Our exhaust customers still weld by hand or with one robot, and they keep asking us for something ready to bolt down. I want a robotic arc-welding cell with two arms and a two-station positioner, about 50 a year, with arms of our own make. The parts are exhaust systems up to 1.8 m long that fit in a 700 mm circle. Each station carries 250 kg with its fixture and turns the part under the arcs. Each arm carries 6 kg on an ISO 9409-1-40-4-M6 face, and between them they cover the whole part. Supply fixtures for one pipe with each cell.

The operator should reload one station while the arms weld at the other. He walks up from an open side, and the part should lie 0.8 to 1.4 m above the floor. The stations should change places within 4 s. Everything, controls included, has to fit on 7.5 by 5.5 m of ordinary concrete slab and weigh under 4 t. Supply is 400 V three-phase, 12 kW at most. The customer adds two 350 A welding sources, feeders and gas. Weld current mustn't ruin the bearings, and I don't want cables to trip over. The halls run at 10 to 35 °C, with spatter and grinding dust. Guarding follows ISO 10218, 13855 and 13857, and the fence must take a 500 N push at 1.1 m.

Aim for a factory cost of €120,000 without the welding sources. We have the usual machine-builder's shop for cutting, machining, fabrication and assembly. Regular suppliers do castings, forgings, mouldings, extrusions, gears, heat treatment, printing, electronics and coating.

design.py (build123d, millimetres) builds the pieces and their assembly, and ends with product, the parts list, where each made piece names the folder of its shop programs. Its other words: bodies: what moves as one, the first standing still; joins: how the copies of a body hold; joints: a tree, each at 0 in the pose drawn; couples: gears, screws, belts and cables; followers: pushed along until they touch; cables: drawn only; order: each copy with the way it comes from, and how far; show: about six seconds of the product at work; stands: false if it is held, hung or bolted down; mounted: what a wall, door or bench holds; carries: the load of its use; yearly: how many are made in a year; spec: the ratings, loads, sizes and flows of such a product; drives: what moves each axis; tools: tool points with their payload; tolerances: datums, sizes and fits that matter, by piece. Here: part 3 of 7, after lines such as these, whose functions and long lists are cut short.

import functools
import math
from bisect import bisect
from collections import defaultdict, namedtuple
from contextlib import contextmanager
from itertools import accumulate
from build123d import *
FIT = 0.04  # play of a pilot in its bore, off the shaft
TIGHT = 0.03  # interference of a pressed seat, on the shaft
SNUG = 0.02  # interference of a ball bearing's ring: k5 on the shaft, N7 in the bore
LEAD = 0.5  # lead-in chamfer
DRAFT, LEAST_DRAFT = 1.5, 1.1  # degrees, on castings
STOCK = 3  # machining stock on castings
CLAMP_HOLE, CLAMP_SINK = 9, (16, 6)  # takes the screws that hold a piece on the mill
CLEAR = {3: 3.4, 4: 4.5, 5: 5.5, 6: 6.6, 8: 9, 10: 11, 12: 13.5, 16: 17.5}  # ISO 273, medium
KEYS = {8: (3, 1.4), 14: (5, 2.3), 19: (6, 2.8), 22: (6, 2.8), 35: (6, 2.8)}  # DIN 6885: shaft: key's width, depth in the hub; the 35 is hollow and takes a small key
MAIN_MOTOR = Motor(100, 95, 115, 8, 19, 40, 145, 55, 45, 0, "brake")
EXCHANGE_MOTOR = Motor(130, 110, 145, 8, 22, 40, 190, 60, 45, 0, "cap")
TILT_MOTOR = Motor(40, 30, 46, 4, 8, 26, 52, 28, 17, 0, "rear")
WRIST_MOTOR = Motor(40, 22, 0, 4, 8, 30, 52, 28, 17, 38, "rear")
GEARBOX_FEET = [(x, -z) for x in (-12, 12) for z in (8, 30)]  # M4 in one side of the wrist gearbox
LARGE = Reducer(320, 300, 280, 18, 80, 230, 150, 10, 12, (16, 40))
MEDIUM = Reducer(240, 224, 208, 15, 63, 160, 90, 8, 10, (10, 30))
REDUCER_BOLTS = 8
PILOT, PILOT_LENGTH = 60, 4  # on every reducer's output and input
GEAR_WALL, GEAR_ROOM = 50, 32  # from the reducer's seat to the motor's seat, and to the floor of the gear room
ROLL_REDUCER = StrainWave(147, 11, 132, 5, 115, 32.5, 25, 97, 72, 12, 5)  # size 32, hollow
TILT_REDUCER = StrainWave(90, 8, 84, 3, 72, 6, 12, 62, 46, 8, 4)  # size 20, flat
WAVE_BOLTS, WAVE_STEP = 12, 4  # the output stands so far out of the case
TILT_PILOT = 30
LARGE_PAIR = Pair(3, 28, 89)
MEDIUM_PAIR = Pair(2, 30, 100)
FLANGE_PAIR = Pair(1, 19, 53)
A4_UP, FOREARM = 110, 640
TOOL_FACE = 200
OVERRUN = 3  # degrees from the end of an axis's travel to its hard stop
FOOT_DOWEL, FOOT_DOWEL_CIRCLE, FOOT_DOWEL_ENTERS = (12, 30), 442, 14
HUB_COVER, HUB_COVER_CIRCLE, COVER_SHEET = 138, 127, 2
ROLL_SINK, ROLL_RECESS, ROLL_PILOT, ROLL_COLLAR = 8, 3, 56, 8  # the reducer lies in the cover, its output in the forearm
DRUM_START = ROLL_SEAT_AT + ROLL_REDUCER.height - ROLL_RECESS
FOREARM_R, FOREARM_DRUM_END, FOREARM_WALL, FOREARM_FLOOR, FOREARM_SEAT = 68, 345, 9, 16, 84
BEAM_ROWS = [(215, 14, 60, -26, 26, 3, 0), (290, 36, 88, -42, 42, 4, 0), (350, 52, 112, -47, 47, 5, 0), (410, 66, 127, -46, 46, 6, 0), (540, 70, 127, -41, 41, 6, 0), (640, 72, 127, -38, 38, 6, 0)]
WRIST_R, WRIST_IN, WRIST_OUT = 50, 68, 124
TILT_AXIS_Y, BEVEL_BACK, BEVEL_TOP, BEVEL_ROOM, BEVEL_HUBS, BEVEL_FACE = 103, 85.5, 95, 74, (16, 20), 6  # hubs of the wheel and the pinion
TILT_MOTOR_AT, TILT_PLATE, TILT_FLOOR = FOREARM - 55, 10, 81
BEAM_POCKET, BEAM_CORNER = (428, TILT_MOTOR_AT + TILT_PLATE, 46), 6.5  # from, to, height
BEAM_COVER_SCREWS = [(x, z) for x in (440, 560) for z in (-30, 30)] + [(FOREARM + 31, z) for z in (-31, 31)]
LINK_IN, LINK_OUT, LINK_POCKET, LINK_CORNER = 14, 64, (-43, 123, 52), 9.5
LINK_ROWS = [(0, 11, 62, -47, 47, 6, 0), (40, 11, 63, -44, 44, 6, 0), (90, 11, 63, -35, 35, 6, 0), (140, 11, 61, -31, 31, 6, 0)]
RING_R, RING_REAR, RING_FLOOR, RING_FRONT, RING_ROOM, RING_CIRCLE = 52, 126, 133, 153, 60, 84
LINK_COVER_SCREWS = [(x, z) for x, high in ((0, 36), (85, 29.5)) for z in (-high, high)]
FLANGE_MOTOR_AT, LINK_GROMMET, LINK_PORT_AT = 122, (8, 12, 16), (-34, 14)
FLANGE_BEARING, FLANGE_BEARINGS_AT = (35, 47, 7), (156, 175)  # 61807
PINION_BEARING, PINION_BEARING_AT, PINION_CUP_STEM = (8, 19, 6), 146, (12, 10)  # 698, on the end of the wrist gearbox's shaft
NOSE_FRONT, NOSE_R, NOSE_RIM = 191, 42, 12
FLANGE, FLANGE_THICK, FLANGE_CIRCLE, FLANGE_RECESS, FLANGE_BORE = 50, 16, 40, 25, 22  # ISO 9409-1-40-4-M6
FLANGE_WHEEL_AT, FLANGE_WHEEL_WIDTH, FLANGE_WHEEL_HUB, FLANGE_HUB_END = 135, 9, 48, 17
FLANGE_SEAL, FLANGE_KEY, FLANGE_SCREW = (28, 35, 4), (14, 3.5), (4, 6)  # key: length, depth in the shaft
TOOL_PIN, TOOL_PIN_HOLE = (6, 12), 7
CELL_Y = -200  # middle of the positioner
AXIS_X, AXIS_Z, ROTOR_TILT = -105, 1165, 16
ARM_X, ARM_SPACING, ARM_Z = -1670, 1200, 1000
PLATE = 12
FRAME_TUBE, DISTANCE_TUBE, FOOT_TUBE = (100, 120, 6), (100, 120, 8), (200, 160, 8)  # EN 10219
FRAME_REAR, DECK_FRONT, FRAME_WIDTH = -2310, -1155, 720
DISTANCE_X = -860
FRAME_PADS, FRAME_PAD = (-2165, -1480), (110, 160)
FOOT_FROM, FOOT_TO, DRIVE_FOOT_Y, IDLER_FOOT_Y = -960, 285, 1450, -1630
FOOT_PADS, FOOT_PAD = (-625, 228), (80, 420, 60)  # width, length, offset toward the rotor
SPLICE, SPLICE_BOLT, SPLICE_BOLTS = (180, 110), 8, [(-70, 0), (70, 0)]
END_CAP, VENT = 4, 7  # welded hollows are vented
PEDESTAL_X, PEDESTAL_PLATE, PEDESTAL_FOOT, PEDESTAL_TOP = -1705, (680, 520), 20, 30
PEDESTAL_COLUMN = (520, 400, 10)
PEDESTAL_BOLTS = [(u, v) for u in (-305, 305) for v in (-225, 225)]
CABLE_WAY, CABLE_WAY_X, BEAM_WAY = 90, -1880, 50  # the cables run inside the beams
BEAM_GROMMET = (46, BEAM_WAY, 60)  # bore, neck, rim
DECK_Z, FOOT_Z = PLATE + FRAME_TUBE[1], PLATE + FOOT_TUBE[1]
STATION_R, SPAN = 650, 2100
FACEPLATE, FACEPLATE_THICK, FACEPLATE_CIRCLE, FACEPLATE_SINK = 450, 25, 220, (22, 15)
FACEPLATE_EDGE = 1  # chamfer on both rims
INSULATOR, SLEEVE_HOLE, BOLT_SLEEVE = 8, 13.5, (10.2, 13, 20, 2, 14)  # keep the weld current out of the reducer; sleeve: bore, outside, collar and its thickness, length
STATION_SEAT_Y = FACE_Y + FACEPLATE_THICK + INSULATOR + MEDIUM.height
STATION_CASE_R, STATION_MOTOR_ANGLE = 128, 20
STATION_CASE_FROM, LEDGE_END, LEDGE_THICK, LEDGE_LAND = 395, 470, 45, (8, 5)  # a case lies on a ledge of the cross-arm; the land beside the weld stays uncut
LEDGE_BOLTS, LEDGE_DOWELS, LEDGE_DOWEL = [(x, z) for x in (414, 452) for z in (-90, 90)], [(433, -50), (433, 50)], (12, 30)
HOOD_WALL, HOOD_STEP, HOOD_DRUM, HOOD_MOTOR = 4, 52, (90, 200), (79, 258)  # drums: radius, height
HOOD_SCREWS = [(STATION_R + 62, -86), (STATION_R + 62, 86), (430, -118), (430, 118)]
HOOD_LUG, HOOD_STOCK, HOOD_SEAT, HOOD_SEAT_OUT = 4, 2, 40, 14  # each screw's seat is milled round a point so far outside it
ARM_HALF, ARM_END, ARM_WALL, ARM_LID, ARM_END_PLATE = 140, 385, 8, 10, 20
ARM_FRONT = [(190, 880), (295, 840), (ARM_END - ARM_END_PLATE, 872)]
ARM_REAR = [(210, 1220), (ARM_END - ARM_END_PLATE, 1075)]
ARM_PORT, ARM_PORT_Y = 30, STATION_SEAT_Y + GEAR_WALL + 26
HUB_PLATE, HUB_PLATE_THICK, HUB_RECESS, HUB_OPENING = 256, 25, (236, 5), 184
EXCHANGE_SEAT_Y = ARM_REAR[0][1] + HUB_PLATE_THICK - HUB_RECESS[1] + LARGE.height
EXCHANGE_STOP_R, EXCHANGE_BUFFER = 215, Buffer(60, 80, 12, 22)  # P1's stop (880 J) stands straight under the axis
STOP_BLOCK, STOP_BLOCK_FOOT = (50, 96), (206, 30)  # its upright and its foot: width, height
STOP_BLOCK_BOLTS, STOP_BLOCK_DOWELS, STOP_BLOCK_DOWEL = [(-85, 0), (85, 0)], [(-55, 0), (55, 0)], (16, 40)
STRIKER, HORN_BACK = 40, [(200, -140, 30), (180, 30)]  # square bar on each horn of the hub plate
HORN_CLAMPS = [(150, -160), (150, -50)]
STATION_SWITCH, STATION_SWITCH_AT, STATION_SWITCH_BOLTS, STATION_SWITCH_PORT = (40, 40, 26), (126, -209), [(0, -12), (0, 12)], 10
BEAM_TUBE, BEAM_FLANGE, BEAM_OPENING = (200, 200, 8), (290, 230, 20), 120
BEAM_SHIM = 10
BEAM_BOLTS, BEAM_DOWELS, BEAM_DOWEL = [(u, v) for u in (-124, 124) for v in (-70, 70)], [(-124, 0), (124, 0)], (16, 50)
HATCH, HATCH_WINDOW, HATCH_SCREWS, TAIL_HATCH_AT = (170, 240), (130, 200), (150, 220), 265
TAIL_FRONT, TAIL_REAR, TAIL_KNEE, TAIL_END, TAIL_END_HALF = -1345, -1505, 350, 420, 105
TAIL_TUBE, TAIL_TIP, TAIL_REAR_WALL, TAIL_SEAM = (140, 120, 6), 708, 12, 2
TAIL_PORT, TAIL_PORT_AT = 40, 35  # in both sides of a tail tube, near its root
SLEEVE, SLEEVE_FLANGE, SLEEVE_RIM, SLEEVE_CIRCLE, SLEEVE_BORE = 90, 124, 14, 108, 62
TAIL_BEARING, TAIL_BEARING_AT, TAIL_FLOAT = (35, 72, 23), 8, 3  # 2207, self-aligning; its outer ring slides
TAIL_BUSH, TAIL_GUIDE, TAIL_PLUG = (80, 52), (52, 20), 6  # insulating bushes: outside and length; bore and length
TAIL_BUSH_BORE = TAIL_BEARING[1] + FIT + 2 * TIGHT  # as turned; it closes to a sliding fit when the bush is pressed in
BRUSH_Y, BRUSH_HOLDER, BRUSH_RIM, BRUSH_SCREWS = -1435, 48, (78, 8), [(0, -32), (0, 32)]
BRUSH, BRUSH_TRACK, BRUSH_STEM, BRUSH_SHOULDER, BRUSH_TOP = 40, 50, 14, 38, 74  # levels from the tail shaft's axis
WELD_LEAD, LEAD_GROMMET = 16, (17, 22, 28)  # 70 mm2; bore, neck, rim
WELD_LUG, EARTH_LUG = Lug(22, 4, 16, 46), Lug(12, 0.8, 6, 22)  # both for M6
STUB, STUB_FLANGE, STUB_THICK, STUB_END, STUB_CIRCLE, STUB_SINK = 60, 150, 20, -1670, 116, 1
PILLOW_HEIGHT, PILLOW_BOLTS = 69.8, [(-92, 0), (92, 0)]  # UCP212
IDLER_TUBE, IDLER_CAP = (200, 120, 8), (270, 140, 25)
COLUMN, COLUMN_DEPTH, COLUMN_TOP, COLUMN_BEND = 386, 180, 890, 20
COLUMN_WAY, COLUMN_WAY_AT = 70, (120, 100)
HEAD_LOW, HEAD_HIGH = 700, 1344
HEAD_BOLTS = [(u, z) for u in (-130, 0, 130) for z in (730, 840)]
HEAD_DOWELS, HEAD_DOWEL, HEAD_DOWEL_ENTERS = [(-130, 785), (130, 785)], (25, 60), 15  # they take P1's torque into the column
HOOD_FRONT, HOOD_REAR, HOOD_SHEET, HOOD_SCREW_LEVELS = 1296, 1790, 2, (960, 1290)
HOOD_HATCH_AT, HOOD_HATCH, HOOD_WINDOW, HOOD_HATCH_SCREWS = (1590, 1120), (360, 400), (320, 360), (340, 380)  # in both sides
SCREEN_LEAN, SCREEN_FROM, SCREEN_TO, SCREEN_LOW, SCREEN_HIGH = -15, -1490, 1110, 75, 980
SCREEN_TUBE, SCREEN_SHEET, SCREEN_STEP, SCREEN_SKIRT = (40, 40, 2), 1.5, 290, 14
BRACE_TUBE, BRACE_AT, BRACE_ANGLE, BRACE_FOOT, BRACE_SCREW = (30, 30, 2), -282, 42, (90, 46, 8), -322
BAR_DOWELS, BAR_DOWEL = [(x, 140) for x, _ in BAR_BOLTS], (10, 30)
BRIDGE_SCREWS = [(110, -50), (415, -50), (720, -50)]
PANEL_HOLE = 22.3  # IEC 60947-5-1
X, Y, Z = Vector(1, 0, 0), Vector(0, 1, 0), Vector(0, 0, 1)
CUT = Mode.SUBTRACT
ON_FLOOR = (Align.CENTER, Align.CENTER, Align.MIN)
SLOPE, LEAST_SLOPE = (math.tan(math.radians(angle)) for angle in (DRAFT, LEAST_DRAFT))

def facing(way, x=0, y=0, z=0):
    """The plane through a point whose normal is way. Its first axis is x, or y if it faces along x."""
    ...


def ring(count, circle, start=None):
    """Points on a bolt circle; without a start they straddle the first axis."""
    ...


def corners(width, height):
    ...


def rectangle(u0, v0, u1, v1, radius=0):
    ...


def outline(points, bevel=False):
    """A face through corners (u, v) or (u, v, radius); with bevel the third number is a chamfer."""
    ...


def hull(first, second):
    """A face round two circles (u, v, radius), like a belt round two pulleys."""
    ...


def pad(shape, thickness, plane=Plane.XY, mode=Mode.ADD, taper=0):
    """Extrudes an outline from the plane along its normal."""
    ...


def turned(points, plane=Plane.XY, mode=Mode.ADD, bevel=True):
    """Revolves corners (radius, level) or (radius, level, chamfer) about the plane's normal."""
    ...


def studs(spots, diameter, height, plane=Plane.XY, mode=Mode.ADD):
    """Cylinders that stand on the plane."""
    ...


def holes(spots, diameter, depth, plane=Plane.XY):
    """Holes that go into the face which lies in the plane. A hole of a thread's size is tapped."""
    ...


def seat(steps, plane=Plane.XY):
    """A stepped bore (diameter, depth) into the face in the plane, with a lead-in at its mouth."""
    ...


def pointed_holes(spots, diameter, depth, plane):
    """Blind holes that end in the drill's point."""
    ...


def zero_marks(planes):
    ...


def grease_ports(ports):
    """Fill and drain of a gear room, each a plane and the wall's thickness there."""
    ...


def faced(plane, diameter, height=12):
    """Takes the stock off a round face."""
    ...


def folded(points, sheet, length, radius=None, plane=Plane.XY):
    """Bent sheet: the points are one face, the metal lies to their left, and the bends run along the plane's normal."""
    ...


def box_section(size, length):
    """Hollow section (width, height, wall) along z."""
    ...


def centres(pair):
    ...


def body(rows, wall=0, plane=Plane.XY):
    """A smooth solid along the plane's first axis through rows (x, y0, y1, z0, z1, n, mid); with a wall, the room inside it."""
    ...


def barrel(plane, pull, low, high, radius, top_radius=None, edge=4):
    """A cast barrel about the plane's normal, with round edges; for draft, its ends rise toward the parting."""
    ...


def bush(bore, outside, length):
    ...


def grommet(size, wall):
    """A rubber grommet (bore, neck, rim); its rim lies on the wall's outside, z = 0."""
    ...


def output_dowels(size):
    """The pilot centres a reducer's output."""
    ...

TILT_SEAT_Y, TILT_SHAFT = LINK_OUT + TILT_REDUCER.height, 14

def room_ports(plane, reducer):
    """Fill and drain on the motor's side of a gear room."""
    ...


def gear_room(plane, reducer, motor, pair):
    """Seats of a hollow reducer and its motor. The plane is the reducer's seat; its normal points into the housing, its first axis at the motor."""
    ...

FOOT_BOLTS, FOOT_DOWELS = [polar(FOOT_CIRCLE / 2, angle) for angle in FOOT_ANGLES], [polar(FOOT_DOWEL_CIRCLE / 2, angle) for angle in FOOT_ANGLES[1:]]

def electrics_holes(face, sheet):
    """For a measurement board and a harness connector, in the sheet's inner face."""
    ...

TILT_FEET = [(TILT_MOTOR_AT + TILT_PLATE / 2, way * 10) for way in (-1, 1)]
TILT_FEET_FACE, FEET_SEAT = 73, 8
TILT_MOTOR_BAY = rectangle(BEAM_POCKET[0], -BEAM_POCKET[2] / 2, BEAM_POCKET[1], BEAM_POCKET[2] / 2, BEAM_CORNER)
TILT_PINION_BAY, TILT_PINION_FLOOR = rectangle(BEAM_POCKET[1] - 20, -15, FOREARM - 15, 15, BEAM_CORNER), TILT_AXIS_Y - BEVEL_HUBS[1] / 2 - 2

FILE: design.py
DRUM_STEPS = [(ROLL_REDUCER.output + FIT, ROLL_RECESS), (ROLL_PILOT, FOREARM_FLOOR + STOCK)]
FOREARM_MARKS = [facing(Y, DRUM_START + 10, FOREARM_R), facing(Z, FOREARM, TILT_SEAT_Y + 16, WRIST_R)]


@functools.cache
def forearm_skin():
    with BuildPart() as skin:
        add(body(BEAM_ROWS))
        add(barrel(facing(X), Z, DRUM_START - STOCK, FOREARM_DRUM_END, FOREARM_R, edge=3))
        add(barrel(facing(Y, x=FOREARM), Z, WRIST_IN - 2, WRIST_OUT + 4, WRIST_R))
    return skin.part


@functools.cache
def forearm_room():
    start, end, high = BEAM_POCKET
    with BuildPart() as room:
        turned([(0, DRUM_START - 15), (ROLL_PILOT / 2 - STOCK, DRUM_START - 15), (ROLL_PILOT / 2 - STOCK, DRUM_START + FOREARM_FLOOR + 2), (FOREARM_R - FOREARM_WALL, DRUM_START + FOREARM_FLOOR + 2, 6), (FOREARM_R - FOREARM_WALL, FOREARM_DRUM_END + 1, 12), (0, FOREARM_DRUM_END + 12)], facing(X), bevel=False)
        add(body([(280, 20, 62, -22, 22, 3, 0), (330, 52, 92, -28, 28, 3, 0), (390, 74, 112, -26, 26, 3, 0), (start + 20, 86, 114, -18, 18, 3, 0)]))
        pad(rectangle(start + STOCK, STOCK - high / 2, end - STOCK, high / 2 - STOCK, 8), 60, facing(Y, y=TILT_FLOOR + STOCK))
        studs([(0, 0)], BEVEL_ROOM - 2 * STOCK, TILT_FLOOR + STOCK + 75 - WRIST_IN, facing(Y, FOREARM, WRIST_IN - 15))
    return room.part


def make_forearm():
    inside, outside, rear = facing(-Y, FOREARM, WRIST_IN), facing(Y, y=WRIST_OUT), facing(-X, DRUM_START)
    with BuildPart() as arm:
        add(forearm_skin())
        add(forearm_room(), mode=CUT)
        faced(rear, 4 * FOREARM_R)
        seat(DRUM_STEPS, rear)
        faced(facing(X, DRUM_START + FOREARM_FLOOR), FOREARM_SEAT, STOCK)
        holes(ring(ROLL_REDUCER.out_bolts, ROLL_REDUCER.out_circle), CLEAR[ROLL_REDUCER.out_bolt], FOREARM_FLOOR, rear)
        faced(outside, 4 * FOREARM)
        pad(TILT_MOTOR_BAY, TILT_FLOOR - WRIST_OUT, outside, CUT)
        pad(TILT_PINION_BAY, TILT_PINION_FLOOR - WRIST_OUT, outside, CUT)
        faced(inside, 2 * WRIST_R + 6)
        seat([(TILT_REDUCER.outside, TILT_SEAT_Y - WRIST_IN), (BEVEL_ROOM, WRIST_OUT - WRIST_IN)], inside)
        holes(ring(WAVE_BOLTS, TILT_REDUCER.circle), TILT_REDUCER.bolt, TILT_SEAT_Y - WRIST_IN + 11, inside)
        holes(TILT_FEET, CLEAR[4], 20, facing(-Y, y=WRIST_IN - 5))
        studs(TILT_FEET, FEET_SEAT, 12, facing(-Y, y=TILT_FEET_FACE), CUT)
        holes(BEAM_COVER_SCREWS, 3, 10, outside)
        zero_marks(FOREARM_MARKS)
    return arm.part


TILT_PLATE_LOW, TILT_PLATE_HIGH = TILT_FLOOR - TILT_AXIS_Y, WRIST_OUT - TILT_AXIS_Y


def tilt_plate_outline():
    half = BEAM_POCKET[2] / 2 - FIT / 2
    return outline([(0, -half), (TILT_PLATE, -half, BEAM_CORNER + LEAD), (TILT_PLATE, half, BEAM_CORNER + LEAD), (0, half)])


def make_tilt_motor_plate():
    """Fits the end of the forearm's bay, pilots the A5 motor and walls the bevel room off."""
    rear, low = facing(-X), Plane.XY.offset(TILT_PLATE_LOW)
    with BuildPart() as piece:
        pad(tilt_plate_outline(), TILT_PLATE_HIGH - TILT_PLATE_LOW, low)
        seat([(TILT_MOTOR.spigot, TILT_PLATE)], rear)
        holes(ring(4, TILT_MOTOR.circle), TILT_MOTOR.bolt, TILT_PLATE, rear)
        studs([(x - TILT_MOTOR_AT, z) for x, z in TILT_FEET], 4, -TILT_PLATE_LOW, low, CUT)
    return piece.part


def make_forearm_cover():
    with BuildPart() as cover:
        pad(rectangle(BEAM_POCKET[0] - 8, -35, FOREARM, 35, 8), COVER_SHEET)
        studs([(FOREARM, 0)], 2 * WRIST_R - 1, COVER_SHEET)
        holes(BEAM_COVER_SCREWS, CLEAR[3], COVER_SHEET, facing(-Z))
    return cover.part


FLANGE_FEET = [(FLANGE_MOTOR_AT + along, across) for across, along in GEARBOX_FEET]
LINK_FLOOR = centres(FLANGE_PAIR) + WRIST_MOTOR.frame / 2
FLANGE_FEET_FACE = 60
RING_STEPS = [(RING_ROOM, RING_FRONT - RING_FLOOR), (FLANGE_SEAL[1], RING_FRONT - RING_FLOOR + FLANGE_SEAL[2]), (FLANGE_SEAL[0] + 1, RING_FRONT - RING_REAR + 3)]
TILT_BOLTS, TILT_BOLT_SINK = ring(TILT_REDUCER.out_bolts, TILT_REDUCER.out_circle), 2.5
LINK_MARKS, NOSE_MARKS, FLANGE_MARKS = [facing(Z, 0, LINK_OUT - 10, WRIST_R + 1)], [facing(Z, 8 - NOSE_R, 0, NOSE_FRONT)], [facing(-X, -FLANGE / 2, 0, TOOL_FACE - 5)]
FLANGE_MOTOR_BAY = rectangle(LINK_POCKET[0], -LINK_POCKET[2] / 2, LINK_POCKET[1], LINK_POCKET[2] / 2, LINK_CORNER)

@functools.cache
def wrist_link_skin():
    with BuildPart() as skin:
        add(body(LINK_ROWS))
        add(barrel(facing(Y), Z, LINK_IN - 4, LINK_OUT + 2, WRIST_R + 1))
        add(barrel(facing(X), Z, RING_REAR, RING_FRONT + 2, RING_R, edge=3))
    return skin.part


@functools.cache
def wrist_link_room():
    start, end, high = LINK_POCKET
    with BuildPart() as room:
        pad(rectangle(start + STOCK, STOCK - high / 2, end - 8, high / 2 - STOCK, 8), 70, facing(-Y, y=LINK_FLOOR - STOCK))
    return room.part


def make_wrist_link():
    end = LINK_POCKET[1]
    inside, outside, front = facing(-Y, y=LINK_IN), facing(Y, y=LINK_OUT), facing(X, RING_FRONT)
    with BuildPart() as link:
        add(wrist_link_skin())
        add(wrist_link_room(), mode=CUT)
        pad(rectangle(-100, -100, end + 1, 100), 20, inside, CUT)
        pad(FLANGE_MOTOR_BAY, LINK_IN - LINK_FLOOR, inside, CUT)
        holes(LINK_COVER_SCREWS, 3, 10, inside)
        faced(outside.offset(-1), 400)
        studs([(0, 0)], TILT_REDUCER.output, 2, outside.offset(-2))
        seat([(TILT_PILOT, LINK_OUT - LINK_FLOOR)], outside)
        holes(TILT_BOLTS, CLEAR[TILT_REDUCER.out_bolt], LINK_OUT - LINK_FLOOR, outside)
        holes(TILT_BOLTS, FEET_SEAT, TILT_BOLT_SINK, facing(-Y, y=LINK_FLOOR))
        holes(FLANGE_FEET, CLEAR[4], LINK_OUT - LINK_FLOOR, outside)
        studs(FLANGE_FEET, FEET_SEAT, 6, facing(Y, y=FLANGE_FEET_FACE), CUT)
        faced(front, 4 * RING_R)
        seat(RING_STEPS, front)
        holes([(centres(FLANGE_PAIR), 0)], WRIST_MOTOR.spigot, RING_FRONT - end + 8, front)
        holes(ring(4, RING_CIRCLE), 4, 13, front)
        zero_marks(LINK_MARKS)
    return link.part


def make_wrist_cover():
    with BuildPart() as cover:
        pad([(-49, -46, 40), (20, -43, 60), (LINK_POCKET[1], -28.5, 3), (LINK_POCKET[1], 28.5, 3), (20, 43, 60), (-49, 46, 40)], COVER_SHEET)
        holes(LINK_COVER_SCREWS, CLEAR[3], COVER_SHEET, facing(-Z))
        studs([LINK_PORT_AT], LINK_GROMMET[1], COVER_SHEET, mode=CUT)
    return cover.part


def make_wrist_grommet():
    return grommet(LINK_GROMMET, COVER_SHEET)


PINION_CUP_SEAT, PINION_CUP_RELIEF = facing(-Z, centres(FLANGE_PAIR), 0, RING_FRONT + 1), WRIST_MOTOR.spigot + 1


def make_pinion_cup():
    """Holds the A6 pinion's outer bearing in the bore that centres the gearbox."""
    (_, outside, width), rim, stem = PINION_BEARING, (WRIST_MOTOR.spigot - FIT) / 2, (PINION_CUP_STEM[0] + TIGHT) / 2
    bore, floor, back = (outside - SNUG) / 2, PINION_BEARING_AT + width, PINION_CUP_SEAT.origin.Z
    with BuildPart() as cup:
        turned([(0, floor + LEAD), (outside / 2 - 1.5, floor + LEAD), (outside / 2 - 1.5, floor), (bore, floor), (bore, PINION_BEARING_AT, 0.3), (rim, PINION_BEARING_AT, LEAD), (rim, back),
                (stem, back), (stem, back + PINION_CUP_STEM[1], LEAD), (0, back + PINION_CUP_STEM[1])])
    return cup.part


def make_wrist_nose():
    """Holds the flange's bearings back to back; z is the distance from the wrist centre."""
    outer, width = (FLANGE_BEARING[1] - SNUG) / 2, FLANGE_BEARING[2]
    rear, front, spigot = FLANGE_BEARINGS_AT[0] + width, FLANGE_BEARINGS_AT[1], (RING_ROOM - FIT) / 2
    with BuildPart() as nose:
        turned([(outer + 2, RING_FRONT - 3), (spigot, RING_FRONT - 3, LEAD), (spigot, RING_FRONT), (RING_R - 1, RING_FRONT, LEAD), (RING_R - 1, NOSE_FRONT - NOSE_RIM), (NOSE_R, NOSE_FRONT), (FLANGE / 2 + 0.5, NOSE_FRONT),
                (FLANGE / 2 + 0.5, front + width + 1), (outer, front + width + 1, LEAD), (outer, front), (outer - 1.5, front), (outer - 1.5, rear), (outer, rear), (outer, RING_FRONT + 1, LEAD), (outer + 2, RING_FRONT + 1)])
        holes(ring(4, RING_CIRCLE), CLEAR[4], NOSE_FRONT - RING_FRONT, Plane.XY.offset(NOSE_FRONT))
        holes(ring(4, RING_CIRCLE), 8, NOSE_FRONT - RING_FRONT - 22, Plane.XY.offset(NOSE_FRONT))
        faced(PINION_CUP_SEAT, PINION_CUP_RELIEF)
        holes([(0, 0)], PINION_CUP_STEM[0], PINION_CUP_STEM[1] + 2, PINION_CUP_SEAT)
        zero_marks(NOSE_MARKS)
    return nose.part


KEYSEAT = facing(X, FLANGE_BEARING[0] / 2 - FLANGE_KEY[1], 0, FLANGE_WHEEL_AT + FLANGE_KEY[0] / 2)  # its floor


def key_outline():
    radius = KEYS[FLANGE_BEARING[0]][0] / 2
    return hull((0, radius - FLANGE_KEY[0] / 2, radius), (0, FLANGE_KEY[0] / 2 - radius, radius))


def make_flange_key():
    with BuildPart() as key:
        pad(key_outline(), KEYS[FLANGE_BEARING[0]][0])
    return key.part


def make_tool_flange():
    """ISO 9409-1-40-4-M6, hollow for the torch hose; its tail runs in the gear room's seal."""
    tight, shoulder, back = (FLANGE_BEARING[0] + SNUG) / 2, FLANGE_BEARINGS_AT[1] + FLANGE_BEARING[2], TOOL_FACE - FLANGE_THICK
    top, tail, end = Plane.XY.offset(TOOL_FACE), FLANGE_SEAL[0] / 2, RING_FLOOR - FLANGE_SEAL[2] - 2
    with BuildPart() as flange:
        turned([(FLANGE_BORE / 2, end, LEAD), (tail, end, 1), (tail, RING_FLOOR + LEAD), (tight, RING_FLOOR + LEAD, LEAD), (tight, shoulder), (tight + 2, shoulder), (tight + 2, back), (FLANGE / 2, back, LEAD),
                (FLANGE / 2, TOOL_FACE, LEAD), (FLANGE_RECESS / 2, TOOL_FACE, LEAD), (FLANGE_RECESS / 2, TOOL_FACE - 4), (FLANGE_BORE / 2, TOOL_FACE - 4)])
        holes(ring(4, FLANGE_CIRCLE), 6, 13, top)
        holes([(FLANGE_CIRCLE / 2, 0)], TOOL_PIN[0], TOOL_PIN_HOLE, top)
        pad(key_outline(), 2 * FLANGE_KEY[1], KEYSEAT, CUT)
        zero_marks(FLANGE_MARKS)
    return flange.part


# ================================================================ floor frames, pedestals and columns
def centred(width, height, radius=0):
    return rectangle(-width / 2, -height / 2, width / 2, height / 2, radius)


def plate(shape, thickness, *patterns):
    """A flat piece with groups of through holes (spots, diameter)."""
    with BuildPart() as piece:
        pad(shape, thickness)
        for spots, diameter in patterns:
            studs(spots, diameter, thickness, mode=CUT)
    return piece.part


def tube(size, length, *patterns):
    """A sawn hollow section along z with groups of holes (plane of a face, spots, diameter, depth)."""
    with BuildPart() as piece:
        box_section(size, length)
        for plane, spots, diameter, depth in patterns:
            holes(spots, diameter, depth, plane)
    return piece.part


def side_of(size, way):
    """The face of a hollow section that looks that way; its second axis is z."""
    return Plane(way * (abs(way.X) * size[0] + abs(way.Y) * size[1]) / 2, x_dir=Z.cross(way), z_dir=way)


def make_anchor(d):
    """A concrete screw in a plate, drawn only down to the floor"""
    with BuildPart() as anchor:
        turned([(0, -PLATE), (d / 2, -PLATE), (d / 2, 0), (d, 0), (d, 3, 1), (0, 3)])
        pad(ring(6, 1.73 * d), 0.65 * d, Plane.XY.offset(3))
    return anchor.part


def make_tapping_screw(d, length):
    with BuildPart() as screw:
        turned([(0, -length), (0.1 * d, -length), (d / 2, 0.8 * d - length), (d / 2, 0), (0.95 * d, 0), (0.95 * d, 0.48 * d), (0.63 * d, 0.83 * d), (0, 0.83 * d)])
        for arms in ((0.9 * d, 0.16 * d), (0.16 * d, 0.9 * d)):
            pad(centred(*arms), -0.4 * d, Plane.XY.offset(0.83 * d), CUT)
    return screw.part


SIDE_BEAM = DISTANCE_X - FRAME_TUBE[0] / 2 - PLATE - FRAME_REAR
SIDE_BEAM_Y = (FRAME_WIDTH - FRAME_TUBE[0]) / 2
DISTANCE_FROM, DISTANCE_TO = IDLER_FOOT_Y + FOOT_TUBE[0] / 2 + PLATE, DRIVE_FOOT_Y - FOOT_TUBE[0] / 2 - PLATE
ARM_YS = {"far": CELL_Y + ARM_SPACING / 2, "near": CELL_Y - ARM_SPACING / 2}
DECK_X = (FRAME_REAR + DECK_FRONT) / 2


def make_side_beam():
    """The arm's cables leave it by its inner wall, under the deck."""
    return tube(FRAME_TUBE, SIDE_BEAM, (side_of(FRAME_TUBE, X), [(0, CABLE_WAY_X - FRAME_REAR)], BEAM_WAY, FRAME_TUBE[2]))


def make_beam_grommet():
    return grommet(BEAM_GROMMET, FRAME_TUBE[2])


def make_cross_beam():
    return tube(FRAME_TUBE, FRAME_WIDTH - 2 * FRAME_TUBE[0], (side_of(FRAME_TUBE, -Y), [(0, 60)], VENT, FRAME_TUBE[2]))


def make_distance_beam():
    """Sets the two feet and the two floor frames to each other, and is the cell's cable duct."""
    spots = [(0, y + side * SIDE_BEAM_Y + u - DISTANCE_FROM) for y in ARM_YS.values() for side in (-1, 1) for u, _ in SPLICE_BOLTS]
    ways, wall = [(0, y - SIDE_BEAM_Y - DISTANCE_FROM) for y in ARM_YS.values()], side_of(DISTANCE_TUBE, X)
    return tube(DISTANCE_TUBE, DISTANCE_TO - DISTANCE_FROM, (wall, spots, SPLICE_BOLT, DISTANCE_TUBE[2]), (wall, ways, BEAM_WAY, DISTANCE_TUBE[2]))


def make_foot_beam():
    """Cables pass it in line with the distance beam, and rise from it into the column; the strips on the holes' edges are left undrawn"""
    low, along, wall = (FRAME_TUBE[1] - FOOT_TUBE[1]) / 2, DISTANCE_X - FOOT_FROM, FOOT_TUBE[2]
    bolts = [(side_of(FOOT_TUBE, way), [(way.X * low, along + u) for u, _ in SPLICE_BOLTS], SPLICE_BOLT, wall) for way in (X, -X)]
    return tube(FOOT_TUBE, FOOT_TO - FOOT_FROM, *bolts, (side_of(FOOT_TUBE, X), [(low, along)], BEAM_WAY, FOOT_TUBE[0]), (side_of(FOOT_TUBE, Y), [(0, AXIS_X - FOOT_FROM)], BEAM_WAY, wall),
                (side_of(FOOT_TUBE, Y), [(-v, u) for u, v in BRIDGE_SCREWS], 8, wall))


def make_frame_cap():
    return plate(centred(FRAME_TUBE[0] - 2, FRAME_TUBE[1] - 2, 11), END_CAP)


def make_foot_cap():
    return plate(centred(FOOT_TUBE[0] - 2, FOOT_TUBE[1] - 2, 15), END_CAP + 1)


def make_splice_plate():
    return plate(centred(*SPLICE, 6), PLATE, (SPLICE_BOLTS, CLEAR[SPLICE_BOLT]), ([(0, 0)], BEAM_WAY))


FRAME_ANCHOR, FOOT_ANCHORS = [(0, FRAME_PAD[1] / 2 - 28)], [(0, way * (FOOT_PAD[1] / 2 - 25)) for way in (-1, 1)]


def make_frame_pad():
    return plate(centred(*FRAME_PAD, 6), PLATE, (FRAME_ANCHOR, CLEAR[16]))


def make_foot_pad():
    return plate(centred(*FOOT_PAD[:2], 6), PLATE, (FOOT_ANCHORS, CLEAR[16]))


def make_deck():
    spare = [(x - DECK_X, y) for x in (-2260, -2170, -1260) for y in (-225, 225)]
    return plate(centred(DECK_FRONT - FRAME_REAR, FRAME_WIDTH - 30, 6), PLATE, ([(PEDESTAL_X - DECK_X + u, v) for u, v in PEDESTAL_BOLTS], 12), (spare, CLEAR[16]), ([(CABLE_WAY_X - DECK_X, 0)], CABLE_WAY))


def make_pedestal_foot():
    return plate(centred(*PEDESTAL_PLATE, 10), PEDESTAL_FOOT, (PEDESTAL_BOLTS, CLEAR[12]), ([(CABLE_WAY_X - PEDESTAL_X, 0)], CABLE_WAY))


def make_pedestal_top():
    bolts, dowels = ([(ARM_X - PEDESTAL_X + u, v) for u, v in spots] for spots in (FOOT_BOLTS, FOOT_DOWELS))
    return plate(centred(*PEDESTAL_PLATE, 10), PEDESTAL_TOP, (bolts, 16), (dowels, FOOT_DOWEL[0]), ([(CABLE_WAY_X - PEDESTAL_X, 0)], CABLE_WAY))


def make_pedestal_half():
    length, width, sheet = PEDESTAL_COLUMN
    with BuildPart() as half:
        folded([(length / 2, 0), (length / 2, width / 2), (-length / 2, width / 2), (-length / 2, 0)], sheet, ARM_Z - PEDESTAL_TOP - PEDESTAL_FOOT - PLATE - DECK_Z, 12)
    return half.part


COLUMN_Y, COLUMN_LOW = EXCHANGE_SEAT_Y + GEAR_WALL, FOOT_Z + PLATE
COLUMN_HEIGHT = COLUMN_TOP - PLATE - COLUMN_LOW
EXCHANGE_SEAT = Plane((0, EXCHANGE_SEAT_Y, 0), x_dir=-Z, z_dir=Y)


def make_column():
    with BuildPart() as column:
        folded([(-COLUMN / 2, COLUMN_DEPTH), (-COLUMN / 2, 0), (COLUMN / 2, 0), (COLUMN / 2, COLUMN_DEPTH)], PLATE, COLUMN_HEIGHT, COLUMN_BEND)
        holes([(u, z - COLUMN_LOW) for u, z in HEAD_BOLTS], 12, PLATE, facing(-Y))
        holes([(u, z - COLUMN_LOW) for u, z in HEAD_DOWELS], HEAD_DOWEL[0], PLATE, facing(-Y))
    return column.part


def make_column_back():
    return plate(rectangle(PLATE - COLUMN / 2, 0, COLUMN / 2 - PLATE, COLUMN_HEIGHT), ARM_WALL)


def make_column_plate():
    """Its slot lies over the foot beam's cable way at one end, and beside the exchange motor at the other."""
    with BuildPart() as piece:
        pad(rectangle(-COLUMN / 2, 0, COLUMN / 2, COLUMN_DEPTH, 6), PLATE)
        pad(hull((0, DRIVE_FOOT_Y - COLUMN_Y, COLUMN_WAY / 2), (*COLUMN_WAY_AT, COLUMN_WAY / 2)), PLATE, mode=CUT)
    return piece.part


HEAD_SEAT, HEAD_FRONT = Plane((0, 0, 0), x_dir=-Z, z_dir=Y), facing(-Y)
HEAD_PORTS = room_ports(HEAD_SEAT, LARGE)
STOP_BLOCK_SEAT = facing(-Y, z=-EXCHANGE_STOP_R)
STATION_SWITCHES = [(way * STATION_SWITCH_AT[0], STATION_SWITCH_AT[1]) for way in (-1, 1)]


def head_blank():
    with BuildPart() as blank:
        pad(rectangle(-COLUMN / 2, HEAD_LOW - AXIS_Z, COLUMN / 2, HEAD_HIGH - AXIS_Z, 10), -GEAR_WALL, facing(-Y))
    return blank.part


def make_head_plate():
    """The exchange drive's gear case, with the holes for its stop block and the two station switches; the axis passes through the origin."""
    with BuildPart() as head:
        add(head_blank())
        gear_room(HEAD_SEAT, LARGE, EXCHANGE_MOTOR, LARGE_PAIR)
        grease_ports(HEAD_PORTS)
        holes([(u, z - AXIS_Z) for u, z in HEAD_BOLTS], CLEAR[12], GEAR_WALL, HEAD_FRONT)
        holes([(u, z - AXIS_Z) for u, z in HEAD_DOWELS], HEAD_DOWEL[0], GEAR_WALL, HEAD_FRONT)
        holes(STOP_BLOCK_BOLTS, CLEAR[16], GEAR_WALL, STOP_BLOCK_SEAT)
        holes(STOP_BLOCK_DOWELS, STOP_BLOCK_DOWEL[0], STOP_BLOCK_DOWEL[1] / 2 + 2, STOP_BLOCK_SEAT)
        holes(STATION_SWITCHES, STATION_SWITCH_PORT, GEAR_WALL, HEAD_FRONT)
        holes([(x + u, z + v) for x, z in STATION_SWITCHES for u, v in STATION_SWITCH_BOLTS], CLEAR[5], GEAR_WALL, HEAD_FRONT)
        for way in (X, -X):
            for z in HOOD_SCREW_LEVELS:
                holes([(0, 0)], 6, 16, facing(way, way.X * COLUMN / 2, GEAR_WALL / 2, z - AXIS_Z))
    return head.part


STOP_BLOCK_SIDES = [facing(way, way.X * STOP_BLOCK[0] / 2, 0, STOP_BLOCK[1] - EXCHANGE_BUFFER.diameter / 2) for way in (X, -X)]


def stop_block_blank(stock=0):
    (width, height), (foot, low) = STOP_BLOCK, STOP_BLOCK_FOOT
    side = [(foot / 2, -stock, 0), (foot / 2, low, 3), (width / 2, low, 5), (width / 2, height, 3)]
    with BuildPart() as blank:
        pad(side + [(-u, v, radius) for u, v, radius in side[::-1]], EXCHANGE_BUFFER.diameter, facing(-Y, y=EXCHANGE_BUFFER.diameter / 2))
    return blank.part


def make_exchange_stop():
    """Carries a buffer for each end of P1's swing."""
    with BuildPart() as block:
        add(stop_block_blank())
        holes(STOP_BLOCK_BOLTS, 16, STOP_BLOCK_FOOT[1], facing(-Z))
        holes(STOP_BLOCK_DOWELS, STOP_BLOCK_DOWEL[0], STOP_BLOCK_FOOT[1], facing(-Z))
        holes([(0, 0)], EXCHANGE_BUFFER.stud, STOP_BLOCK[0], STOP_BLOCK_SIDES[0])
    return block.part


def make_station_switch():
    """Senses a striker of the hub plate, and so tells which station faces the operator"""
    return bought_box(STATION_SWITCH, STATION_SWITCH_BOLTS, 4)


HOOD_HALF, HOOD_TOP, HOOD_BOARD_Z = COLUMN / 2 + HOOD_SHEET + 0.3, HEAD_HIGH + 6, 1200
HOOD_INSIDE = facing(-Y, 0, HOOD_REAR - HOOD_SHEET, HOOD_BOARD_Z)
WELD_SOCKETS = [(-140, -40), (-140, -100)]


def make_hood_side():
    window = facing(Z, *HOOD_HATCH_AT)
    with BuildPart() as side:
        pad(rectangle(HOOD_FRONT, COLUMN_TOP, HOOD_REAR, HOOD_TOP, 3), HOOD_SHEET)
        studs([(EXCHANGE_SEAT_Y + GEAR_WALL / 2, z) for z in HOOD_SCREW_LEVELS], CLEAR[6], HOOD_SHEET, mode=CUT)
        pad(centred(*HOOD_WINDOW, 15), HOOD_SHEET, window, CUT)
        studs(corners(*HOOD_HATCH_SCREWS), SMALL_PILOT, HOOD_SHEET, window, CUT)
    return side.part


def make_hood_hatch():
    """Opens the hood to its plugs, the board's cell and the grease plugs. The leads are plugged in through it once the hood is on, and drawn before the hood comes off."""
    return plate(centred(*HOOD_HATCH, 8), HOOD_SHEET, (corners(*HOOD_HATCH_SCREWS), CLEAR[5]))


def make_column_hood():
    """Top, back and underside."""
    half = HOOD_HALF - HOOD_SHEET
    with BuildPart() as hood:
        folded([(COLUMN_Y + COLUMN_DEPTH + 1, COLUMN_TOP), (HOOD_REAR, COLUMN_TOP), (HOOD_REAR, HOOD_TOP), (HOOD_FRONT, HOOD_TOP)], HOOD_SHEET, 2 * half, plane=facing(X, -half))
        electrics_holes(HOOD_INSIDE, HOOD_SHEET)
        holes(WELD_SOCKETS, PANEL_HOLE, HOOD_SHEET, HOOD_INSIDE)
    return hood.part


IDLER_TOP = AXIS_Z - PILLOW_HEIGHT


def make_idler_column():
    return tube(IDLER_TUBE, IDLER_TOP - IDLER_CAP[2] - FOOT_Z, (side_of(IDLER_TUBE, -Y), [(0, 60)], VENT, IDLER_TUBE[2]))


def make_idler_cap():
    return plate(centred(*IDLER_CAP[:2], 8), IDLER_CAP[2], (PILLOW_BOLTS, 16))


def make_pillow_block():
    """UCP212: the shaft's axis is y through the origin."""
    with BuildPart() as block:
        pad(centred(241, 70, 10), 25, Plane.XY.offset(-PILLOW_HEIGHT))
        pad([(-74, -50), (74, -50), (68, 68, 62), (-68, 68, 62)], 44, facing(-Y, y=22))
        turned([(0, -22), (38.1, -22), (38.1, -10), (42.1, 0), (38.1, 10), (38.1, 22), (0, 22)], facing(Y), CUT)
        holes(PILLOW_BOLTS, 20, 25, Plane.XY.offset(25 - PILLOW_HEIGHT))
    return block.part


def make_pillow_block_ring():
    with BuildPart() as race:
        turned([(STUB / 2, -25.4, LEAD), (38, -25.4), (38, -10), (42, 0), (38, 10), (38, 39.7), (STUB / 2, 39.7, LEAD)], facing(Y))
    return race.part


# ================================================================ rotor
def both_ways(points):
    return [(-x, y) for x, y in points[::-1]] + points


WALL_HALF = ARM_HALF - ARM_LID
ARM_SLANT = Vector(*ARM_REAR[1]) - Vector(*ARM_REAR[0])
ARM_HATCHES = [Plane(Rot(0, turn, 0) * Plane(Vector(*ARM_REAR[0]) + ARM_SLANT / 2, x_dir=ARM_SLANT, z_dir=Z.cross(ARM_SLANT)).location) for turn in (0, 180)]
BRACE_YS = (SCREEN_FROM + SCREEN_TUBE[1] / 2, SCREEN_TO - SCREEN_TUBE[1] / 2)


def make_cross_arm_lid():
    front, rear = ARM_FRONT + [(ARM_END, ARM_FRONT[-1][1])], ARM_REAR + [(ARM_END, ARM_REAR[-1][1])]
    return plate([(*p, 4) for p in both_ways(front) + both_ways(rear)[::-1]], ARM_LID, ([(BRACE_SCREW, BRACE_YS[1])], 8))


def hatchway(face, wall):
    """A window and its four tapped holes, in a wall whose outer face lies in the plane."""
    pad(centred(*HATCH_WINDOW, 15), -wall, face, CUT)
    holes(corners(*HATCH_SCREWS), 5, wall, face)


def make_hatch():
    """Opens a cross-arm, so that its cables can be drawn in, tied and renewed."""
    return plate(centred(*HATCH, 6), COVER_SHEET, (corners(*HATCH_SCREWS), CLEAR[5]))


def cross_arm_wall(points, face, *patterns, hatches=()):
    with BuildPart() as wall:
        folded(points, ARM_WALL, 2 * WALL_HALF, 10, Plane.XY.offset(-WALL_HALF))
        for spots, diameter in (([(0, 0)], HUB_OPENING), *patterns):
            holes(spots, diameter, ARM_WALL, face)
        for hatch in hatches:
            hatchway(hatch, ARM_WALL)
    return wall.part


def make_cross_arm_front():
    return cross_arm_wall(both_ways(ARM_FRONT), facing(-Y, y=ARM_FRONT[0][1]), (BEAM_BOLTS + BEAM_DOWELS, CLEAR[16]))


def make_cross_arm_rear():
    return cross_arm_wall(both_ways(ARM_REAR)[::-1], facing(Y, y=ARM_REAR[0][1]), hatches=ARM_HATCHES)


def make_cross_arm_end():
    return plate(rectangle(ARM_FRONT[-1][1], -WALL_HALF, ARM_REAR[-1][1], WALL_HALF), ARM_END_PLATE, ([(ARM_PORT_Y, 0)], ARM_PORT))


EXCHANGE_SWING = 180
HORNS = [Rot(0, 0, -ROTOR_TILT - OVERRUN) * Rot(180, 0, 0), Rot(0, 0, EXCHANGE_SWING - ROTOR_TILT + OVERRUN) * Rot(0, 0, 180)]  # on the hub plate: the head plate's x and z as each horn meets its buffer
HORN_FLANK, HORN_R = STOP_BLOCK[0] / 2 + EXCHANGE_BUFFER.length, EXCHANGE_STOP_R + EXCHANGE_BUFFER.diameter / 2
HUB_CLAMPS = [tuple((place * Pos(*spot)).position) for place in HORNS for spot in HORN_CLAMPS]


def hub_blank():
    """A disc with two horns, whose straight flanks meet the stop's buffers just past each working position."""
    horn = [(0, 0), (HORN_FLANK, 0), (HORN_FLANK, -HORN_R), (HORN_FLANK + STRIKER + 10, -HORN_R, 10), *HORN_BACK]
    with BuildPart() as blank:
        Cylinder(HUB_PLATE / 2, HUB_PLATE_THICK, align=ON_FLOOR)
        for place in HORNS:
            pad(outline(horn).moved(place), HUB_PLATE_THICK)
        roots = [place * Pos(HORN_FLANK, -math.sqrt(HUB_PLATE ** 2 / 4 - HORN_FLANK ** 2)) for place in HORNS]
        fillet([blank.edges().filter_by(Axis.Z).sort_by_distance(root.position)[0] for root in roots], 20)
    return blank.part


def make_hub_plate():
    """Its recess is cut and its holes are bored after welding, in one setting with both station ledges."""
    top = Plane.XY.offset(HUB_PLATE_THICK)
    with BuildPart() as hub:
        add(hub_blank())
        holes(HUB_CLAMPS, CLAMP_HOLE, HUB_PLATE_THICK, top)
        holes([(0, 0)], *HUB_RECESS, top)
        seat([(PILOT, HUB_PLATE_THICK)], top.offset(-HUB_RECESS[1]))
        holes(ring(REDUCER_BOLTS, LARGE.out_circle), CLEAR[LARGE.out_bolt], HUB_PLATE_THICK, facing(-Z))
        holes(output_dowels(LARGE), LARGE.dowel[0], HUB_PLATE_THICK, facing(-Z))
    return hub.part


def make_striker():
    """Widens a horn's flank to the buffer's diameter"""
    return plate(centred(STRIKER, STRIKER), EXCHANGE_BUFFER.diameter)


def make_beam_seat():
    """Faced and reamed in its welded cross-arm."""
    return plate(centred(*BEAM_FLANGE[:2], 10), BEAM_FLANGE[2], (BEAM_BOLTS, 16), (BEAM_DOWELS, BEAM_DOWEL[0]), ([(0, 0)], HUB_OPENING))


def make_beam_flange():
    """Finished before welding; the welding jig holds it by its dowel holes."""
    return plate(centred(*BEAM_FLANGE[:2], 10), BEAM_FLANGE[2], (BEAM_BOLTS, CLEAR[16]), (BEAM_DOWELS, BEAM_DOWEL[0]), ([(0, 0)], BEAM_OPENING))


def make_beam_shim(thickness=BEAM_SHIM):
    """Faced to the length and lean that its flange shows on the welded beam, so that both cross-arms stand square to one axis"""
    return plate(centred(*BEAM_FLANGE[:2], 10), thickness, (BEAM_BOLTS + BEAM_DOWELS, CLEAR[16]), ([(0, 0)], BEAM_OPENING))


BEAM_JOINT = 2 * BEAM_FLANGE[2] + BEAM_SHIM
BEAM_FROM, BEAM_TO = TAIL_FRONT + BEAM_JOINT, ARM_FRONT[0][1] - BEAM_JOINT


def make_centre_beam():
    return tube(BEAM_TUBE, BEAM_TO - BEAM_FROM)


STATION_FACE = facing(-Y, y=STATION_SEAT_Y)
STATION_SEAT = Plane((STATION_R, STATION_SEAT_Y, 0), x_dir=(-X).rotate(Axis.Y, STATION_MOTOR_ANGLE), z_dir=Y)
STATION_BACK = facing(-Y, y=STATION_SEAT_Y + GEAR_WALL)
STATION_PORTS = room_ports(STATION_SEAT, MEDIUM)
LEDGE_FRONT = STATION_FACE.offset(LEDGE_THICK)
STATION_MARKS, FACEPLATE_MARKS = [facing(-Y, STATION_R - FACEPLATE / 2, STATION_SEAT_Y - LEDGE_THICK)], [facing(-X, -FACEPLATE / 2, 0, FACEPLATE_THICK / 2)]


def ledge_blank():
    with BuildPart() as blank:
        pad(rectangle(ARM_END, -STATION_CASE_R, LEDGE_END, STATION_CASE_R), -LEDGE_THICK - LEDGE_LAND[1], LEDGE_FRONT)
    return blank.part


def make_station_ledge():
    """Welded to the cross-arm's end, and then faced and reamed for the station's case."""
    with BuildPart() as ledge:
        add(ledge_blank())
        pad(rectangle(ARM_END + LEDGE_LAND[0], -STATION_CASE_R, LEDGE_END, STATION_CASE_R), -LEDGE_LAND[1], STATION_FACE, CUT)
        holes(LEDGE_BOLTS, CLEAR[16], LEDGE_THICK, LEDGE_FRONT)
        holes(LEDGE_DOWELS, LEDGE_DOWEL[0], LEDGE_THICK, LEDGE_FRONT)
        zero_marks(STATION_MARKS)
    return ledge.part


def station_blank(stock=0):
    tip = STATION_R + STATION_CASE_R
    with BuildPart() as blank:
        pad([(STATION_CASE_FROM, -STATION_CASE_R), (tip, -STATION_CASE_R, STATION_CASE_R), (tip, STATION_CASE_R, STATION_CASE_R), (STATION_CASE_FROM, STATION_CASE_R)], -GEAR_WALL - 2 * stock, STATION_FACE.offset(stock))
    return blank.part


def make_station_case():
    """Finished by itself, then screwed and dowelled to its ledge by the face that also seats the reducer."""
    with BuildPart() as case:
        add(station_blank())
        gear_room(STATION_SEAT, MEDIUM, MAIN_MOTOR, MEDIUM_PAIR)
        studs(HOOD_SCREWS, 5, 13, STATION_BACK, CUT)
        holes(LEDGE_BOLTS, 16, GEAR_WALL, STATION_FACE)
        holes(LEDGE_DOWELS, LEDGE_DOWEL[0], LEDGE_DOWEL[1] / 2 + 2, STATION_FACE)
        grease_ports(STATION_PORTS)
    return case.part

def station_hood_body(inset, low):
    """A low box and two drums, or the room in them."""
    motor = STATION_SEAT.from_local_coords((centres(MEDIUM_PAIR), 0, 0))
    with BuildPart() as hood:
        pad(rectangle(ARM_END + 12 + inset, inset - 108, STATION_R - 40 - inset, 108 - inset, 12 - inset), inset + low - HOOD_STEP, STATION_BACK.offset(-low), taper=DRAFT)
        for (x, z), (radius, height) in (((STATION_R, 0), HOOD_DRUM), ((motor.X, motor.Z), HOOD_MOTOR)):
            turned([(0, low), (radius - inset, low), (radius - inset - height * LEAST_SLOPE, height - inset, 14 - inset), (0, height - inset)], facing(Y, x, STATION_BACK.origin.Y, z), bevel=False)
    return hood.part


HOOD_ROOTS = [((x + 9 * STATION_R) / 10, 0.6 * z) if x > STATION_R else (x, 0.88 * z) for x, z in HOOD_SCREWS]
HOOD_SEATS = [Vector(spot) + (Vector(spot) - Vector(root)).normalized() * HOOD_SEAT_OUT for spot, root in zip(HOOD_SCREWS, HOOD_ROOTS)]


@functools.cache
def station_hood_skin():
    with BuildPart() as skin:
        add(station_hood_body(0, -HOOD_STOCK))
        for spot, root in zip(HOOD_SCREWS, HOOD_ROOTS):
            pad(hull((*spot, 8), (*root, 14)), -HOOD_LUG - 2 * HOOD_STOCK, STATION_BACK.offset(HOOD_STOCK), taper=DRAFT)
    return skin.part


@functools.cache
def station_hood_room():
    half, port = ARM_PORT / 2, ARM_PORT_Y + ARM_PORT / 2
    with BuildPart() as room:
        add(station_hood_body(HOOD_WALL, -3))
        pad([(STATION_BACK.origin.Y - 3, -half - 2), (port, -half, half - 1), (port, half, half - 1), (STATION_BACK.origin.Y - 3, half + 2)], 20, facing(X, ARM_END + 11))
    return room.part


def make_station_hood():
    with BuildPart() as hood:
        add(station_hood_skin())
        add(station_hood_room(), mode=CUT)
        faced(STATION_BACK, 4 * STATION_R)
        holes(HOOD_SEATS, HOOD_SEAT, 2 * HOOD_STOCK, STATION_BACK.offset(-HOOD_LUG))
        holes(HOOD_SCREWS, CLEAR[5], HOOD_LUG, STATION_BACK)
    return hood.part


STATION_BOLTS, STATION_DOWELS = ring(REDUCER_BOLTS, MEDIUM.out_circle), output_dowels(MEDIUM)


def make_faceplate():
    """Its back lies on z = 0. The holes round its pilot have room for insulating sleeves."""
    top = Plane.XY.offset(FACEPLATE_THICK)
    with BuildPart() as disc:
        Cylinder(FACEPLATE / 2, FACEPLATE_THICK, align=ON_FLOOR)
        chamfer(disc.edges().filter_by(GeomType.CIRCLE), FACEPLATE_EDGE)
        seat([(PILOT, PILOT_LENGTH + 1)], facing(-Z))
        holes(STATION_BOLTS, SLEEVE_HOLE, FACEPLATE_THICK, top)
        holes(STATION_BOLTS, *FACEPLATE_SINK, top)
        pointed_holes(STATION_DOWELS, MEDIUM.dowel[0], INSULATOR, facing(-Z))
        holes(ring(6, FACEPLATE_CIRCLE, 0), 12, FACEPLATE_THICK, top)
        holes(BAR_DOWELS, BAR_DOWEL[0], FACEPLATE_THICK, top)
        zero_marks(FACEPLATE_MARKS)
    return disc.part


def make_station_insulator():
    """Lies between a station's reducer and its faceplate, piloted to both"""
    pilot, rim = (PILOT - FIT) / 2, MEDIUM.output / 2
    with BuildPart() as disc:
        turned([(0, 0), (rim, 0, LEAD), (rim, INSULATOR, LEAD), (pilot, INSULATOR), (pilot, INSULATOR + PILOT_LENGTH, LEAD), (0, INSULATOR + PILOT_LENGTH)])
        seat([(PILOT, PILOT_LENGTH + 1)], facing(-Z))
        holes(STATION_BOLTS, SLEEVE_HOLE, INSULATOR, facing(-Z))
        holes(STATION_DOWELS, MEDIUM.dowel[0], INSULATOR, facing(-Z))
    return disc.part


def make_bolt_sleeve():
    """Its collar lies on z = 0"""
    bore, outside, collar, thickness, length = BOLT_SLEEVE
    with BuildPart() as sleeve:
        turned([(bore / 2, -length), (outside / 2, -length, LEAD), (outside / 2, 0), (collar / 2, 0), (collar / 2, thickness), (bore / 2, thickness)])
    return sleeve.part


TAIL_TOP = [(TAIL_KNEE, ARM_HALF), (TAIL_END - ARM_LID, TAIL_END_HALF)]
TAIL_TUBE_Y = TAIL_REAR + TAIL_TUBE[0] / 2
TAIL_HATCHES, STUB_BOLTS = [facing(-Z, way * TAIL_HATCH_AT) for way in (-1, 1)], ring(6, STUB_CIRCLE)
TAIL_STRIP = (TAIL_FRONT - TAIL_REAR - ARM_WALL - TAIL_REAR_WALL - TAIL_SEAM) / 2
LEAD_LEVEL = BRUSH_TOP + WELD_LUG.barrel / 2


def tail_side(wall, *patterns):
    top = both_ways(TAIL_TOP + [(TAIL_END, TAIL_END_HALF)])
    return plate(top + [(x, -z) for x, z in top[::-1]], wall, *patterns)


def make_tail_front():
    return tail_side(ARM_WALL, ([(0, 0)], BEAM_OPENING), (BEAM_BOLTS + BEAM_DOWELS, CLEAR[16]))


def tail_rear_blank():
    with BuildPart() as blank:
        add(tail_side(TAIL_REAR_WALL))
        for hatch in TAIL_HATCHES:
            hatchway(hatch, TAIL_REAR_WALL)
    return blank.part


def make_tail_rear():
    """Thicker than the front, for the idler stub's moment; the stub's seat is faced and bored after welding."""
    with BuildPart() as rear:
        add(tail_rear_blank())
        holes([(0, 0)], STUB_FLANGE + 2, STUB_SINK, facing(-Z))
        seat([(PILOT, TAIL_REAR_WALL)], facing(-Z, z=STUB_SINK))
        holes(STUB_BOLTS, 12, TAIL_REAR_WALL, facing(-Z))
    return rear.part


def tail_strip(front, *spots):
    """Two of these, side by side, close the cross-arm; the root gap of their weld shows as a seam."""
    with BuildPart() as strip:
        folded(both_ways(TAIL_TOP)[::-1], ARM_WALL, TAIL_STRIP, 10, facing(-Y, y=front))
        for spot in spots:
            holes([spot], 8, ARM_WALL, Plane.XY.offset(ARM_HALF))
    return strip.part


def make_tail_strip():
    return tail_strip(TAIL_REAR + TAIL_REAR_WALL + TAIL_STRIP, (BRACE_SCREW, BRACE_YS[0]))


def make_tail_front_strip():
    return tail_strip(TAIL_FRONT - ARM_WALL)


def make_tail_end():
    return plate(rectangle(TAIL_REAR + TAIL_REAR_WALL, -TAIL_END_HALF, TAIL_FRONT - ARM_WALL, TAIL_END_HALF), ARM_LID, ([(TAIL_TUBE_Y, 0)], 70), ([(BRUSH_Y, way * LEAD_LEVEL) for way in (-1, 1)], LEAD_GROMMET[1]))


def make_tail_tube():
    """Runs along z from the cross-arm's end; its +x face looks at the fixture, and a brush goes into each side. It is bored after welding."""
    axis, rear = STATION_R - TAIL_END, side_of(TAIL_TUBE, -X)
    brushes = [(side_of(TAIL_TUBE, way), spots, d, TAIL_TUBE[2]) for way in (Y, -Y) for spots, d in (([(0, axis)], BRUSH_HOLDER), ([(v, axis) for _, v in BRUSH_SCREWS], 5), ([(0, TAIL_PORT_AT)], TAIL_PORT))]
    return tube(TAIL_TUBE, TAIL_TIP - TAIL_END, (rear, [(0, axis)], SLEEVE, TAIL_TUBE[0]), (rear, [(u, axis + v) for u, v in ring(4, SLEEVE_CIRCLE)], 6, TAIL_TUBE[2]), *brushes)


def make_lead_grommet():
    return grommet(LEAD_GROMMET, ARM_LID)


def make_tail_cap():
    return plate(centred(TAIL_TUBE[0] - 2, TAIL_TUBE[1] - 2, 11), END_CAP)


SLEEVE_LENGTH = TAIL_FRONT - TAIL_REAR


def make_tail_sleeve():
    """Bearing cartridge; its flange bears on z = 0."""
    (outside, length), barrel_r = TAIL_BUSH, (SLEEVE - 0.1) / 2
    with BuildPart() as sleeve:
        turned([(outside / 2, -SLEEVE_RIM, LEAD), (SLEEVE_FLANGE / 2, -SLEEVE_RIM, 2), (SLEEVE_FLANGE / 2, 0, LEAD), (barrel_r, 0), (barrel_r, SLEEVE_LENGTH, 1), (SLEEVE_BORE / 2, SLEEVE_LENGTH, LEAD),
                (SLEEVE_BORE / 2, length - SLEEVE_RIM), (outside / 2, length - SLEEVE_RIM)])
        holes(ring(4, SLEEVE_CIRCLE), CLEAR[6], SLEEVE_RIM)
        holes([(0, 0)], BRUSH_HOLDER, SLEEVE, facing(-Y, 0, -SLEEVE / 2, BRUSH_Y - TAIL_REAR))
    return sleeve.part


def make_tail_bush():
    """Keeps the weld current out of the tail bearing, whose outer ring slides in it."""
    (outside, length), bore, shoulder = TAIL_BUSH, TAIL_BUSH_BORE / 2, TAIL_BEARING_AT + TAIL_BEARING[2] + TAIL_FLOAT
    rim, end = (outside + 2 * TIGHT) / 2, length - SLEEVE_RIM
    with BuildPart() as piece:
        turned([(bore, -SLEEVE_RIM, LEAD), (rim, -SLEEVE_RIM), (rim, end, 1), (SLEEVE_BORE / 2, end), (SLEEVE_BORE / 2, shoulder), (bore, shoulder)])
    return piece.part


def make_tail_guide():
    """The tail shaft runs clear of it, and lies in it only while no fixture is fitted"""
    return bush(TAIL_GUIDE[0], SLEEVE_BORE + 2 * TIGHT, TAIL_GUIDE[1])


def make_tail_plug():
    rim = TAIL_BUSH_BORE / 2
    with BuildPart() as plug:
        turned([(0, 0), (rim, 0), (rim, TAIL_PLUG, LEAD), (rim - 2, TAIL_PLUG), (rim - 2, 1.5), (0, 1.5)])
    return plug.part
